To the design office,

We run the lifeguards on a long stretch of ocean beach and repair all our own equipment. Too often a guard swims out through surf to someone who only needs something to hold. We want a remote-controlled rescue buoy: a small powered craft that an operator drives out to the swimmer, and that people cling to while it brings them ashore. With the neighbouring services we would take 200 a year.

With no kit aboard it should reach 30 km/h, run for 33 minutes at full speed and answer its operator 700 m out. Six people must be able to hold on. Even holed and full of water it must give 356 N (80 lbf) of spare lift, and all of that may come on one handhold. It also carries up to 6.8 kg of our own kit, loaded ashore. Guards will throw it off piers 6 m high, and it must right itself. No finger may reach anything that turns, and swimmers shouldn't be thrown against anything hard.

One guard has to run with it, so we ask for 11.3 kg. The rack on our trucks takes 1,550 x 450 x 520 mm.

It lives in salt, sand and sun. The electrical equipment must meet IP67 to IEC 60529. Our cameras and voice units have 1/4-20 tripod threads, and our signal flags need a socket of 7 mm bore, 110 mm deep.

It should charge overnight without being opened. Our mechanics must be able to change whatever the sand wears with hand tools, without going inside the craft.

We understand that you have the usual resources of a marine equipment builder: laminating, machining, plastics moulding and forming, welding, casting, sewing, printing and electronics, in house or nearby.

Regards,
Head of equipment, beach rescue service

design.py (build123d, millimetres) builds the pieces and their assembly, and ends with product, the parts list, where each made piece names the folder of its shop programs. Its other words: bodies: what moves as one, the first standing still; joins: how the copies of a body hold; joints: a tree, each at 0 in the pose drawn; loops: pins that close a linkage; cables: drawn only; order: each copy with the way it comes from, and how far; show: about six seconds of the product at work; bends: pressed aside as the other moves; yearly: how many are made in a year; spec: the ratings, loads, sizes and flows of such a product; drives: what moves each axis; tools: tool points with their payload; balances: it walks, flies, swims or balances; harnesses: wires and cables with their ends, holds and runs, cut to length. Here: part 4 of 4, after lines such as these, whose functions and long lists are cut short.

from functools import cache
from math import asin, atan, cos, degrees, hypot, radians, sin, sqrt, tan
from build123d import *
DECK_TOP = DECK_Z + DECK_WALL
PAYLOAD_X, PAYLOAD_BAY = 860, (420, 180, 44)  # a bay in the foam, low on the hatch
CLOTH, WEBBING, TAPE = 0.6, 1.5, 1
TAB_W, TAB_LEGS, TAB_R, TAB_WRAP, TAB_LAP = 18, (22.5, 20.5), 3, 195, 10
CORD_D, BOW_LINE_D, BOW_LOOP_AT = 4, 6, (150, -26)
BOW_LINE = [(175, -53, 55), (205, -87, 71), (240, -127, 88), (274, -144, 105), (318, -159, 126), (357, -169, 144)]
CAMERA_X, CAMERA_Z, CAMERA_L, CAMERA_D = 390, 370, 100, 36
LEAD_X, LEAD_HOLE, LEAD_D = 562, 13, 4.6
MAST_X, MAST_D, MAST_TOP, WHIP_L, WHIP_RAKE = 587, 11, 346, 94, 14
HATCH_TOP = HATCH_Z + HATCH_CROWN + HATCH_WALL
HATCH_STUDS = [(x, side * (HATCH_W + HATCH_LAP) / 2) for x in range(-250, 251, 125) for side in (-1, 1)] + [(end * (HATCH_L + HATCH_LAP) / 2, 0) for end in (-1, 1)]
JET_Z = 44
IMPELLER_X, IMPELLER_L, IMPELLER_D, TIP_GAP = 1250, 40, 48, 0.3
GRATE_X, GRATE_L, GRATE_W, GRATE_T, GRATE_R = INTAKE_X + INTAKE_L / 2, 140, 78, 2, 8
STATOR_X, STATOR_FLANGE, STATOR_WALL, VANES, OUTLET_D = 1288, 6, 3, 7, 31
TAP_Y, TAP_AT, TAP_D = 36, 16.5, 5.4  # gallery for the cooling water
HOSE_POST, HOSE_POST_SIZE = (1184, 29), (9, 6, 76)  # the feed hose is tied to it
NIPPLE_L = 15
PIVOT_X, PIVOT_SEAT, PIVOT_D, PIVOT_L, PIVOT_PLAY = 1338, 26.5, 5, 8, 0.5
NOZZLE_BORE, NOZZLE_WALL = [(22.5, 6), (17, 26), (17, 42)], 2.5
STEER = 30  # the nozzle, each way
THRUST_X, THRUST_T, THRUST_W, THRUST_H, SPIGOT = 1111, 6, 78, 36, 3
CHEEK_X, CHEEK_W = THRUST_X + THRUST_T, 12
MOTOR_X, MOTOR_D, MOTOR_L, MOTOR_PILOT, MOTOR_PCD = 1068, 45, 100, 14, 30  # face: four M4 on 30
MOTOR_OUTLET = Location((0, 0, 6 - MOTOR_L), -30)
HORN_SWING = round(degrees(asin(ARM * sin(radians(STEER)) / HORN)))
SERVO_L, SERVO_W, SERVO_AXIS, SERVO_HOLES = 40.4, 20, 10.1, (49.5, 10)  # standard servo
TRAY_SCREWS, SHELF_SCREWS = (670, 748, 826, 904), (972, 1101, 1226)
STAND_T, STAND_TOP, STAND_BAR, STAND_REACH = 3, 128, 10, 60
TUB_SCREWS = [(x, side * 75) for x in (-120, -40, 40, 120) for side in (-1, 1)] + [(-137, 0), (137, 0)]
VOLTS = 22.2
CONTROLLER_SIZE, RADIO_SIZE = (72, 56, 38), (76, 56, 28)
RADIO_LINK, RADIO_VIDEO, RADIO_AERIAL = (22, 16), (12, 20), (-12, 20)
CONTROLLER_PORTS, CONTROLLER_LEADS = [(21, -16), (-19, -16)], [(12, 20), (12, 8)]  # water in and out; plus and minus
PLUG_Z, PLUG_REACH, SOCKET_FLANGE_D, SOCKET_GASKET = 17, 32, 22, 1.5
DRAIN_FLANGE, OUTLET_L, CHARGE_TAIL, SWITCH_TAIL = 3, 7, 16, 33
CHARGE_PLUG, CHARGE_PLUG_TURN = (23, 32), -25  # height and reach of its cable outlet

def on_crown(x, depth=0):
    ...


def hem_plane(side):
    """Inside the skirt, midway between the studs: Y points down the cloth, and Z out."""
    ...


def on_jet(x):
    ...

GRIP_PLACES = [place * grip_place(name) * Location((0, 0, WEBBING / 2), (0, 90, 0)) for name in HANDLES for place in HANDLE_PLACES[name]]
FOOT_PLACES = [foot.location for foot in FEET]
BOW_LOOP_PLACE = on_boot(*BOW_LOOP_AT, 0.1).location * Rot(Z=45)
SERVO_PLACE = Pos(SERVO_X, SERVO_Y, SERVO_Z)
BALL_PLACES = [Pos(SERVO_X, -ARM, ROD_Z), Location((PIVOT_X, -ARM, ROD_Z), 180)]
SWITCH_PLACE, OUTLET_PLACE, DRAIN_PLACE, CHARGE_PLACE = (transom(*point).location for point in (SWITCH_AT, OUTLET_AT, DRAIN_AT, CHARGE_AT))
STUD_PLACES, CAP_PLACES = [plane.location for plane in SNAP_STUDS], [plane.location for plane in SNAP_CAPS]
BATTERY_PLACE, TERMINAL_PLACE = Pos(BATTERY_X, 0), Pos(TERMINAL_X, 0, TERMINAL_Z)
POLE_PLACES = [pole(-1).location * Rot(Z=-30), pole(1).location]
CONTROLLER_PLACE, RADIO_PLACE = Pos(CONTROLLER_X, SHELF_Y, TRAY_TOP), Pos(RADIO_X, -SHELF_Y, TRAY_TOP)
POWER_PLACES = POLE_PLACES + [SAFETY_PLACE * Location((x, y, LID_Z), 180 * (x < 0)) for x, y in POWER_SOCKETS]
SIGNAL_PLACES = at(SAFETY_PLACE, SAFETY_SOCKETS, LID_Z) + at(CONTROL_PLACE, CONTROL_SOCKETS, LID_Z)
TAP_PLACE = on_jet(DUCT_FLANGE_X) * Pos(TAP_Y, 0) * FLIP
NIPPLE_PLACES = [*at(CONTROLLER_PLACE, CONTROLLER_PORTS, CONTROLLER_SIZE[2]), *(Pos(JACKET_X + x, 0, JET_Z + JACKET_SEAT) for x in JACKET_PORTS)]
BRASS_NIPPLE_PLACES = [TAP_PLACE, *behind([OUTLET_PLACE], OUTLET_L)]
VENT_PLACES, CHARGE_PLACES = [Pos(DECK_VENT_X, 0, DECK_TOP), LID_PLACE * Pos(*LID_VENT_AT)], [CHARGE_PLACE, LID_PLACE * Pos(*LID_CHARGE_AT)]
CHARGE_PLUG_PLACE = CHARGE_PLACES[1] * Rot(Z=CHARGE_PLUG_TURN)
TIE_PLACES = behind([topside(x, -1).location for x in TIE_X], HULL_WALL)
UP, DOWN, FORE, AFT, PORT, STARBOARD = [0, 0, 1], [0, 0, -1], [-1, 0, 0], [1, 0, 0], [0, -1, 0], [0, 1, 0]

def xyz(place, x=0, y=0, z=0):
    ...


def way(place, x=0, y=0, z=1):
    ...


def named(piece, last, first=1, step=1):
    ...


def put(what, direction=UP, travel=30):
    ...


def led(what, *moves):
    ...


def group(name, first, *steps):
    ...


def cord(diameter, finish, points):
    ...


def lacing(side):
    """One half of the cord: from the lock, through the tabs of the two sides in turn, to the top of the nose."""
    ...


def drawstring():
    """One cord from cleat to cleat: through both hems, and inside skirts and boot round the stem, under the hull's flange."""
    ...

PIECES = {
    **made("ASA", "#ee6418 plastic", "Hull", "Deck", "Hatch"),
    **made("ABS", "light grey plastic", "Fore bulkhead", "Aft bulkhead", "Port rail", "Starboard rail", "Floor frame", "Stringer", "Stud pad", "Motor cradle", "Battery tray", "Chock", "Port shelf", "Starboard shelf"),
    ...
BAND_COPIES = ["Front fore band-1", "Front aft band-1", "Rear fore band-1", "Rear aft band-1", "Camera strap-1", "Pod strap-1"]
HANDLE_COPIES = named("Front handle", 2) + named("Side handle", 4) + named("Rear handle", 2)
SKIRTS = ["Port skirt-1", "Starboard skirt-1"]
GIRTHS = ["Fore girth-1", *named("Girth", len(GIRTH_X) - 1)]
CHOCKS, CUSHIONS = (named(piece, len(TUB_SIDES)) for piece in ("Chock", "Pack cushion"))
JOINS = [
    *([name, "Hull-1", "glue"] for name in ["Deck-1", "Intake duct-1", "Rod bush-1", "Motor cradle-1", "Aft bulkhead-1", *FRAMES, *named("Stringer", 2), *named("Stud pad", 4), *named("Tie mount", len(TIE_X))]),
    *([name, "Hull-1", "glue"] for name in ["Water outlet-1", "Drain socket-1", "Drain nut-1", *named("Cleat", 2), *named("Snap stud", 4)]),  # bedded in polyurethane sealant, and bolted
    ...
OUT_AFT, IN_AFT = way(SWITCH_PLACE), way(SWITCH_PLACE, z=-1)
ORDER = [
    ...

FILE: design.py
    *(led(f"@{side} shelf", (-14, 0, 0), (0, 0, 100)) for side in ("starboard", "port")), put("@tray", UP, 100),
    put(named("Rail screw", 2 * len(TRAY_SCREWS + SHELF_SCREWS[:-1]))),
    put(["Power switch-1", "Water outlet-1", "Charge socket-1", *named("Cleat", 2)], OUT_AFT, 40), put(named("Cleat screw", 4), OUT_AFT),
    put(["Switch nut-1", "Outlet nut-1", "Charge socket nut-1", *named("Hull washer", 4)], IN_AFT, 32), put(named("Hull nut", 4), IN_AFT),
    put("Charge cap-1", OUT_AFT), put("Brass nipple-2", IN_AFT),

    group("stud ring", "Stud ring-1", put(named("Hatch stud", len(HATCH_STUDS)), DOWN)),
    group("deck", "Deck-1", put("@stud ring", DOWN, 40), put(["Mast-1", "Deck socket-1", "Vent-1"]), put([*named("Deck nut", 2), "Vent nut-1"], DOWN)),
    put("@deck", UP, 40),

    group("battery lid", "Battery lid-1", put(["Vent-2", "Charge socket-2"]), put(["Pack pad-1", "Vent nut-2", "Charge socket nut-2"], DOWN)),
    group("battery", "Battery case-1",
          put(CUSHIONS, UP, 80), put(["Cell pack-1", "Protection module-1"], UP, 80), put(named("Socket gasket", 2), way(POLE_PLACES[0])), put(named("Power socket", 2), way(POLE_PLACES[0])),
          put(named("Power socket nut", 2), way(POLE_PLACES[0], z=-1), 22), put(named("Busbar", 2), FORE, 10), *(put(named(name, 2), way(POLE_PLACES[0], z=-1), 10) for name in ("Stud washer", "Stud nut")),
          put("Fuse-1", UP, 50), put(named("Terminal washer", 3), UP, 55), put(named("Terminal screw", 3), UP, 55),
          put("Battery gasket-1"), put(named("Battery spacer", len(TUB_SCREWS))), put("@battery lid"), put("Battery handle-1"), put(named("Handle washer", 2)),
          put(named("Battery lid screw", len(TUB_SCREWS))), put(named("Battery lid nut", len(TUB_SCREWS)), DOWN, 7)),
    put("@battery", UP, 130), {"put": named("Battery strap", 2), "in_place": "tied"},
    put("Charge plug-1"), put(named("Power plug", 2), way(POLE_PLACES[0]), 14), led(named("Power plug", 6, 3), (0, 0, 14), (0, -50, 0), (0, 0, 90)),
    put("Hatch gasket-1"), put(named("Hatch spacer", len(HATCH_STUDS))), put("Hatch-1"), put(named("Hatch washer", len(HATCH_STUDS))), put(named("Hatch nut", len(HATCH_STUDS))),

    *(group(loop, grip, {"put": [loop], "in_place": "threaded"}) for grip, loop in zip(named("Grip", 8), HANDLE_COPIES)),
    *(group(skirt, skirt, put(f"Hem-{k // 2 + 1}", way(hem_plane(k - 1).location, y=1, z=0), 45), put(named("Snap cap", k + 2, k + 1), way(CAP_PLACES[k])), put(named("Snap socket", k + 2, k + 1), way(CAP_PLACES[k], z=-1))) for skirt, k in zip(SKIRTS, (0, 2))),
    group("boot", "Bow boot-1", put(named("Lacing tab", 4), PORT), put(named("Lacing tab", 8, 5), STARBOARD), put("Bow loop-1", way(BOW_LOOP_PLACE))),
    group("camera", "Camera post-1", put(["Camera-1", "Camera window-1"]), put("Tripod screw-1", DOWN, 40)),
    group("pod", "Pod base-1", put("Pod-1"), put("Tripod screw-2", DOWN)),
    group("foam", "Float-1", put(["Lead bush-1", "Flag socket-1"], DOWN, 60), {"put": ["Float core-1"], "in_place": "poured"}),
    group("float", "Cover-1",
          put("Tail panel-1", AFT), put(GIRTHS, DOWN, 200), *(put(name, UP, 200) for name in BAND_COPIES), put("Strap keeper-1", PORT), put("Strap keeper-2", STARBOARD),
          *(put(f"@{loop}", STARBOARD if k % 2 else PORT) for k, loop in enumerate(HANDLE_COPIES)),
          put(named("Backing plate", 2), DOWN, 210), put("@camera"), put("@pod"), put(named("Base screw", 2), way(FOOT_PLACES[0])), put(named("Base screw", 4, 3)),
          put("@foam", DOWN, 250)),
    put("@float", UP, 250), put("@Port skirt-1", PORT, 80), put("@Starboard skirt-1", STARBOARD, 80), put("@boot", [-1, 0, -0.2], 280),
    put(["Cord lock-1", "Whip-1"]),  # the lock is threaded on the lacing, which alone holds it
]


def end(on, by, place, point=(0, 0, 0), out=(0, 0, 1), row=None, **more):
    """A harness's end, from a point and directions in a place's own frame."""
    return {"on": on, "by": by, "at": xyz(place, *point), "out": way(place, *out), **({"row": way(place, *row)} if row else {}), **more}


def power_plug(k):
    return end(f"Power socket-{k}", "Powerpole 1", POWER_PLACES[k - 1], (PLUG_REACH, 0, PLUG_Z), (1, 0, 0), drawn=f"Power plug-{k}", amps=120, mm2=16, keyed="keyway and colour")


def signal_plug(k):
    return end(f"Signal socket-{k}", "M8 4", SIGNAL_PLACES[k - 1], (0, 0, 8), keyed="coloured ring")


def on_stand(y, z, along):
    return {"tie": {"tie": "Cable stand-1", "at": [THRUST_X - STAND_T / 2, y, z], "along": along}}


def power_lead(name, first, second, run, net, colour):
    return {"name": name, "after": "Power plug-3", "ends": {"a": first, "b": second}, "runs": [["a", *run, "b"]], "wires": [[net, "a.1", "b.1", f"16 mm2 silicone {colour}", 60]]}


def lead(name, kind, diameter, first, second, run, cores=None, holds=None, after="Brass nipple-2"):
    cable = {"kind": kind, "d": diameter, "from": "a", "to": "b", **({"cores": cores} if cores else {})}
    return {"name": name, "after": after, "ends": {"a": first, "b": second}, "holds": holds or {}, "runs": [["a", *run, "b"]], "cables": [cable]}


def m8_cores(nets, amps):
    """Pins 1 to 4 in the colours of IEC 60947-5-2; 1 and 3 carry the supply."""
    return [[net, str(k), str(k), colour, amps if k % 2 else 0.01] for k, (net, colour) in enumerate(zip(nets.split(), ("brown", "white", "blue", "black")), 1) if net != "-"]


def hose(name, first, second, run, holds=None):
    """Each end is clamped on its barb by the nipple's nut."""
    return lead(name, "silicone hose 7x4", 7, first, second, run, holds=holds)


def nipple(k, piece="Nipple", places=NIPPLE_PLACES):
    return end(f"{piece}-{k}", "fitting", places[k - 1], (0, 0, NIPPLE_L))


def brass_nipple(k):
    return nipple(k, "Brass nipple", BRASS_NIPPLE_PLACES)


def on_mounts(*numbers):
    return {f"tie {k}": {"tie": f"Tie mount-{k}", "at": xyz(TIE_PLACES[k - 1], z=9.2), "along": AFT} for k in numbers}


def controller(by, point, out=UP, row=None, **more):
    return end("Speed controller-1", by, CONTROLLER_PLACE, point, out, row, **more)


CONTROLLER_TOP, RADIO_FRONT = CONTROLLER_SIZE[2], -RADIO_SIZE[0] / 2 - 8
CHARGE_CORES = m8_cores("CHARGE NTC GND NTC_RETURN", 8)
CAMERA_CORES = m8_cores("+12V VIDEO GND VIDEO_RETURN", 0.2)
# Supply rails
#   VBAT  22.2 V, 43 A at full speed, 57 A towing, 90 A peak: cell pack > protection module > 100 A fuse > battery leads > safety board
#   VSW   the same, behind the safety board's FETs: controller leads > speed controller (200 A)
#   VAUX  22.2 V, 1.4 A, fused 3 A from VSW: control supply > control board
#   CHARGE  25.2 V, 8 A, from the charger: capped socket on the transom > charge lead > battery lid > charge tail > protection module; two more cores carry the thermistor
#   +12V  0.7 A of 3 A, control board: radio lead > radio > camera feed > deck socket > camera lead
#   +6V   1.5 A, 3.2 A stalled, of 4 A peak, control board: servo lead; +3V3 for its controller comes off it
# Loads and inputs
#   Motor: speed controller, by the motor phases (49 A rms each at 60 A); sensorless, without brake or encoder. Throttle: control board J3, by the throttle lead
#   Overload: the speed controller is set to hold the motor to 60 A without end and 90 A for 10 s, on a full pack and with a fouled impeller too
#   Servo and its potentiometer: control board J4, by the servo lead
#   Stop: the transom's switch, by the switch lead to safety board J6; open, it cuts VSW and so both drives
#   Radio: control board J1, by the radio lead; coax to the mast. Camera: the radio's video input. Battery level: divider on the control board
#   The pod has a cell of its own
HARNESSES = [
    power_lead("Battery plus", power_plug(1), power_plug(3), [155, [932, 45, 70], [938, 98, 82]], "VBAT", "red"),
    power_lead("Battery minus", power_plug(2), power_plug(4), [61], "GND", "black"),
    power_lead("Controller plus", power_plug(5), controller("lead", (*CONTROLLER_LEADS[0], CONTROLLER_TOP)), [120, [1166, 119, 117]], "VSW", "red"),
    power_lead("Controller minus", power_plug(6), controller("lead", (*CONTROLLER_LEADS[1], CONTROLLER_TOP)), [120, [1166, 104, 117]], "GND", "black"),
    {"name": "Motor phases", "after": "Brass nipple-2",
     "ends": {"motor": end("Motor-1", "lead", on_jet(MOTOR_X) * MOTOR_OUTLET, (0, MOTOR_D / 2 + 2, 0), (0, 1, 0), (1, 0, 0), pitch=7.5),
              "drive": controller("bullet", (-12, -CONTROLLER_SIZE[1] / 2, 28), PORT, AFT, pitch=10, amps=120, mm2=10)},
     "holds": on_stand(THRUST_W / 2 - CHEEK_W - 7, 90, [0.87, 0, -0.5]),
     "runs": [["motor", 168, [1020, 28, 100], [1075, 22, 104], "tie", 80, "drive"]],
     "wires": [[net, f"motor.{k}", f"drive.{k}", f"10 mm2 silicone {colour}", 49] for k, (net, colour) in enumerate(zip("UVW", ("yellow", "blue", "orange")), 1)]},
    lead("Switch lead", "2x0.25 cable", 3.8, end("Power switch-1", "lead", SWITCH_PLACE, (0, 0, -SWITCH_TAIL), DOWN), signal_plug(2),
         [132, [1204, 61, 86], [1165, 62, 106], "tie", 118, [1048, 48, 134]], [["ON", "1", "2", "white", 0.01], ["GND", "2", "4", "black", 0.01]], on_stand(52, STAND_TOP - STAND_BAR - 2, [0.87, 0.5, 0])),
    lead("Control supply", "2x0.5 cable", 4.8, signal_plug(1), signal_plug(4), [115, [1066, 58, 140], "tie", 110, [1141, -52, 140]], m8_cores("VAUX - GND -", 1.4), on_stand(4, STAND_TOP + 2.5, [0.6, -0.8, 0])),
    lead("Radio lead", "4x0.34 screened cable", 5, signal_plug(3), end("Radio-1", "M8 4", RADIO_PLACE, (*RADIO_LINK, RADIO_SIZE[2] + 8), keyed="coloured ring"),
         [125, [1099, -81, 155]], m8_cores("+12V TX GND RX", 0.7)),
    lead("Throttle lead", "2x0.25 screened cable", 4, controller("lead", (1, -20, CONTROLLER_TOP)), signal_plug(5),
         [150, [1175, 62, 124], [1145, 20, 132], "tie", 150, [1104, -58, 140], [1150, -84, 152]], m8_cores("- - GND THROTTLE", 0.01), on_stand(-19, STAND_TOP + 2, [-0.64, -0.77, 0])),
    lead("Servo lead", "3x0.34 cable", 3.6, end("Servo-1", "lead", SERVO_PLACE, (-SERVO_AXIS, -6, -20), FORE), signal_plug(6),
         [80, [1130, -48, 48], "tie", 140, [1135, -42, 114], [1178, -55, 136]], m8_cores("+6V - GND STEER", 1.5), on_stand(-THRUST_W / 2 - 2, 80, UP)),
    {"name": "Camera and aerial feed", "after": "@deck",
     "ends": {"video": end("Radio-1", "M8 4", RADIO_PLACE, (RADIO_FRONT, *RADIO_VIDEO), FORE, keyed="coloured ring"), "rf": end("Radio-1", "SMA", RADIO_PLACE, (RADIO_FRONT, *RADIO_AERIAL), FORE),
              "deck": end("Deck socket-1", "M8 4", Pos(LEAD_X, 0, DECK_TOP - 14), out=DOWN), "mast": end("Mast-1", "SMA", Pos(MAST_X, 0, DECK_TOP - 16), out=DOWN)},
     "holds": on_mounts(1, 2, 3),
     "runs": [["video", 125, "tie 3", 86, "tie 2", 86, "tie 1", 260, [590, -100, 68], [563, -32, 60], "deck"], ["rf", 125, "tie 3"], ["tie 1", 235, [608, -100, 82], [588, -28, 80], "mast"]],
     "cables": [{"kind": "4x0.25 screened cable", "d": 4.6, "from": "video", "to": "deck", "cores": CAMERA_CORES}, {"kind": "RG316 coax", "d": 2.5, "from": "rf", "to": "mast"}]},
    lead("Camera lead", "4x0.25 screened cable", LEAD_D, end("Camera-1", "lead", Pos(CAMERA_X + CAMERA_L / 2 + 8, 0, CAMERA_Z), out=AFT), end("Deck socket-1", "M8 4", Pos(LEAD_X, 0, DECK_TOP + 8)),
         [145, [500, 0, 370], [545, 0, 361], "bush", 205, [540, 0, 290], [505, 0, 252], [540, 0, 212]],  # the slack lets the float be lifted to unplug it
         CAMERA_CORES, {"bush": {"by": "Lead bush-1", "at": xyz(on_crown(LEAD_X, 7)), "along": DOWN}}, after="@foam"),
    lead("Charge lead", "4x1.5 cable", 8, end("Charge socket-1", "lead", CHARGE_PLACE, (0, 0, -CHARGE_TAIL), DOWN),
         end("Charge socket-2", "M12 power 4", CHARGE_PLUG_PLACE, (CHARGE_PLUG[1], 0, CHARGE_PLUG[0]), (1, 0, 0), drawn="Charge plug-1"),
         [170, [1210, -72, 114], [1200, -118, 100], "tie 5", 91, "tie 4", 200, [1005, -108, 122]], CHARGE_CORES, on_mounts(4, 5), after="Power plug-3"),
    {"name": "Charge tail", "after": "Terminal screw-1",
     "ends": {"module": end("Protection module-1", "Mini-Fit 2x2", TERMINAL_PLACE, (-6, 46, 0), row=AFT), "socket": end("Charge socket-2", "lead", CHARGE_PLACES[1], (0, 0, -CHARGE_TAIL), DOWN)},
     "runs": [["module", 120, [876, 20, 112], [874, -15, 100], "socket"]],
     "wires": [[net, f"module.{pin}", f"socket.{pin}", f"{'AWG18' if amps > 1 else 'AWG24'} silicone {colour}", amps] for net, pin, _, colour, amps in CHARGE_CORES]},
    hose("Cooling feed", brass_nipple(1), nipple(1), [49, "tie", 142, [1190, 56, 140]], {"tie": {"tie": "Intake duct-1", "at": [HOSE_POST[0], TAP_Y, HOSE_POST_SIZE[2] - 7], "along": [-0.28, 0, 0.96]}}),
    hose("Cooling link", nipple(2), nipple(4), [85, "tie", 99], on_stand(42, STAND_TOP + 3.5, [0.8, 0.6, 0])),
    hose("Cooling drain", nipple(3), brass_nipple(2), [127, [1045, -20, 118], "tie", 135], on_stand(-12, STAND_TOP - STAND_BAR - 3.5, [0.87, 0.5, 0])),
]

product = {
    "name": "Remote-controlled water-jet rescue buoy",
    "yearly": 200,
    "pieces": PIECES,
    "bodies": {
        "hull": ["Hull-1"],
        "rotor": ["Motor rotor-1", "Coupling-1", "Coupling spider-1", "Coupling hub-1", "Shaft-1", "Thrust collar-1", "Thrust bearing race-1", "Impeller-1", "Impeller nut-1", *named("Set screw", 3)],
        "horn": ["Servo horn-1", "Rod end ball-1", "Link screw-1"],
        "rod": ["Push rod-1", *named("Rod end", 2), *named("Rod nut", 2)],
        "nozzle": ["Nozzle-1", "Arm insert-1", "Rod end ball-2", "Link screw-2"],
    },
    "joins": JOINS,
    "joints": [
        {"name": "impeller", "type": "hinge", "on": "hull", "moves": "rotor", "at": [IMPELLER_X, 0, JET_Z], "axis": FORE},
        {"name": "steer", "type": "hinge", "on": "hull", "moves": "horn", "at": xyz(SERVO_PLACE, z=10), "axis": UP, "range": [-HORN_SWING, HORN_SWING]},
        {"name": "link", "type": "hinge", "on": "horn", "moves": "rod", "at": xyz(BALL_PLACES[0]), "axis": UP},  # both rod ends are balls that swing in one plane
        {"name": "nozzle", "type": "hinge", "on": "hull", "moves": "nozzle", "at": [PIVOT_X, 0, JET_Z], "axis": UP},
    ],
    "loops": [{"between": ["rod", "nozzle"], "at": xyz(BALL_PLACES[1]), "axis": UP}],
    "bends": [["Bellows-1", name] for name in ("Push rod-1", "Rod nut-2", "Rod end-2")],  # its cuff goes with the rod, and its folds take the stroke of 14 each way
    "drives": [
        {"joint": "impeller", "by": ["Motor-1", "Motor rotor-1"], "rated": 0.64, "peak": 1.0, "speed": 108000, "brake": False},  # 11.2 mN m an ampere beyond 3 A idle; the pump takes 0.45 at speed, 0.60 towing
        {"joint": "steer", "by": ["Servo-1", "Servo horn-1"], "rated": 0.9, "peak": 2.8, "speed": 300, "brake": False},  # the jet asks 0.52 at most
    ],
    "tools": [{"on": "Hatch-1", "at": [PAYLOAD_X, 0, HATCH_TOP + PAYLOAD_BAY[2] / 2], "payload_kg": 6.8}],  # the middle of the payload bay
    "balances": True,  # it floats
    "harnesses": HARNESSES,
    "cables": [
        cord(CORD_D, "black fabric", lacing(0)[::-1] + lacing(1)), drawstring(),
        cord(BOW_LINE_D, "#e8b0b0 fabric", [xyz(BOW_LOOP_PLACE, end * TAB_W / 2, 0, WEBBING + TAB_R) for end in (-1, 1)] + BOW_LINE),
    ],
    "order": ORDER,
    "show": [
        {"move": {"impeller": 1440}, "seconds": 1.5, "steady": True},
        {"move": {"impeller": 2880, "steer": HORN_SWING}, "seconds": 1.5, "steady": True},
        {"move": {"impeller": 4800, "steer": -HORN_SWING}, "seconds": 2, "steady": True},
        {"move": {"impeller": 5760, "steer": 0}, "seconds": 1, "steady": True},
    ],
    "spec": {"grams": 11300, "size": [1372, 406, None], "volts": VOLTS, "watts": 1000, "ip": 67, "run_hours": 0.55,
             "work": [{"drive": "steer", "by": "motor", "out": "nozzle", "travel": 2 * STEER, "newtons": 1500, "rated": 900}],  # the jet, turned hard over at full speed
             "loads": [{"on": "Grip-3", "newtons": 356, "way": DOWN, "at": xyz(GRIP_PLACES[2])}],  # all the rated buoyancy on one grip
             "flows": [{"of": "water", "bar": 1.3, "in": [GRATE_X + 20, 0, 12], "out": [PIVOT_X + NOZZLE_BORE[-1][1] - 3, 0, JET_Z], "bore": 8},
                       {"of": "water", "bar": 1.3, "in": [STATOR_X + TAP_AT, TAP_Y - 6, JET_Z], "out": xyz(TAP_PLACE, z=NIPPLE_L - 2), "bore": 2}]},
}
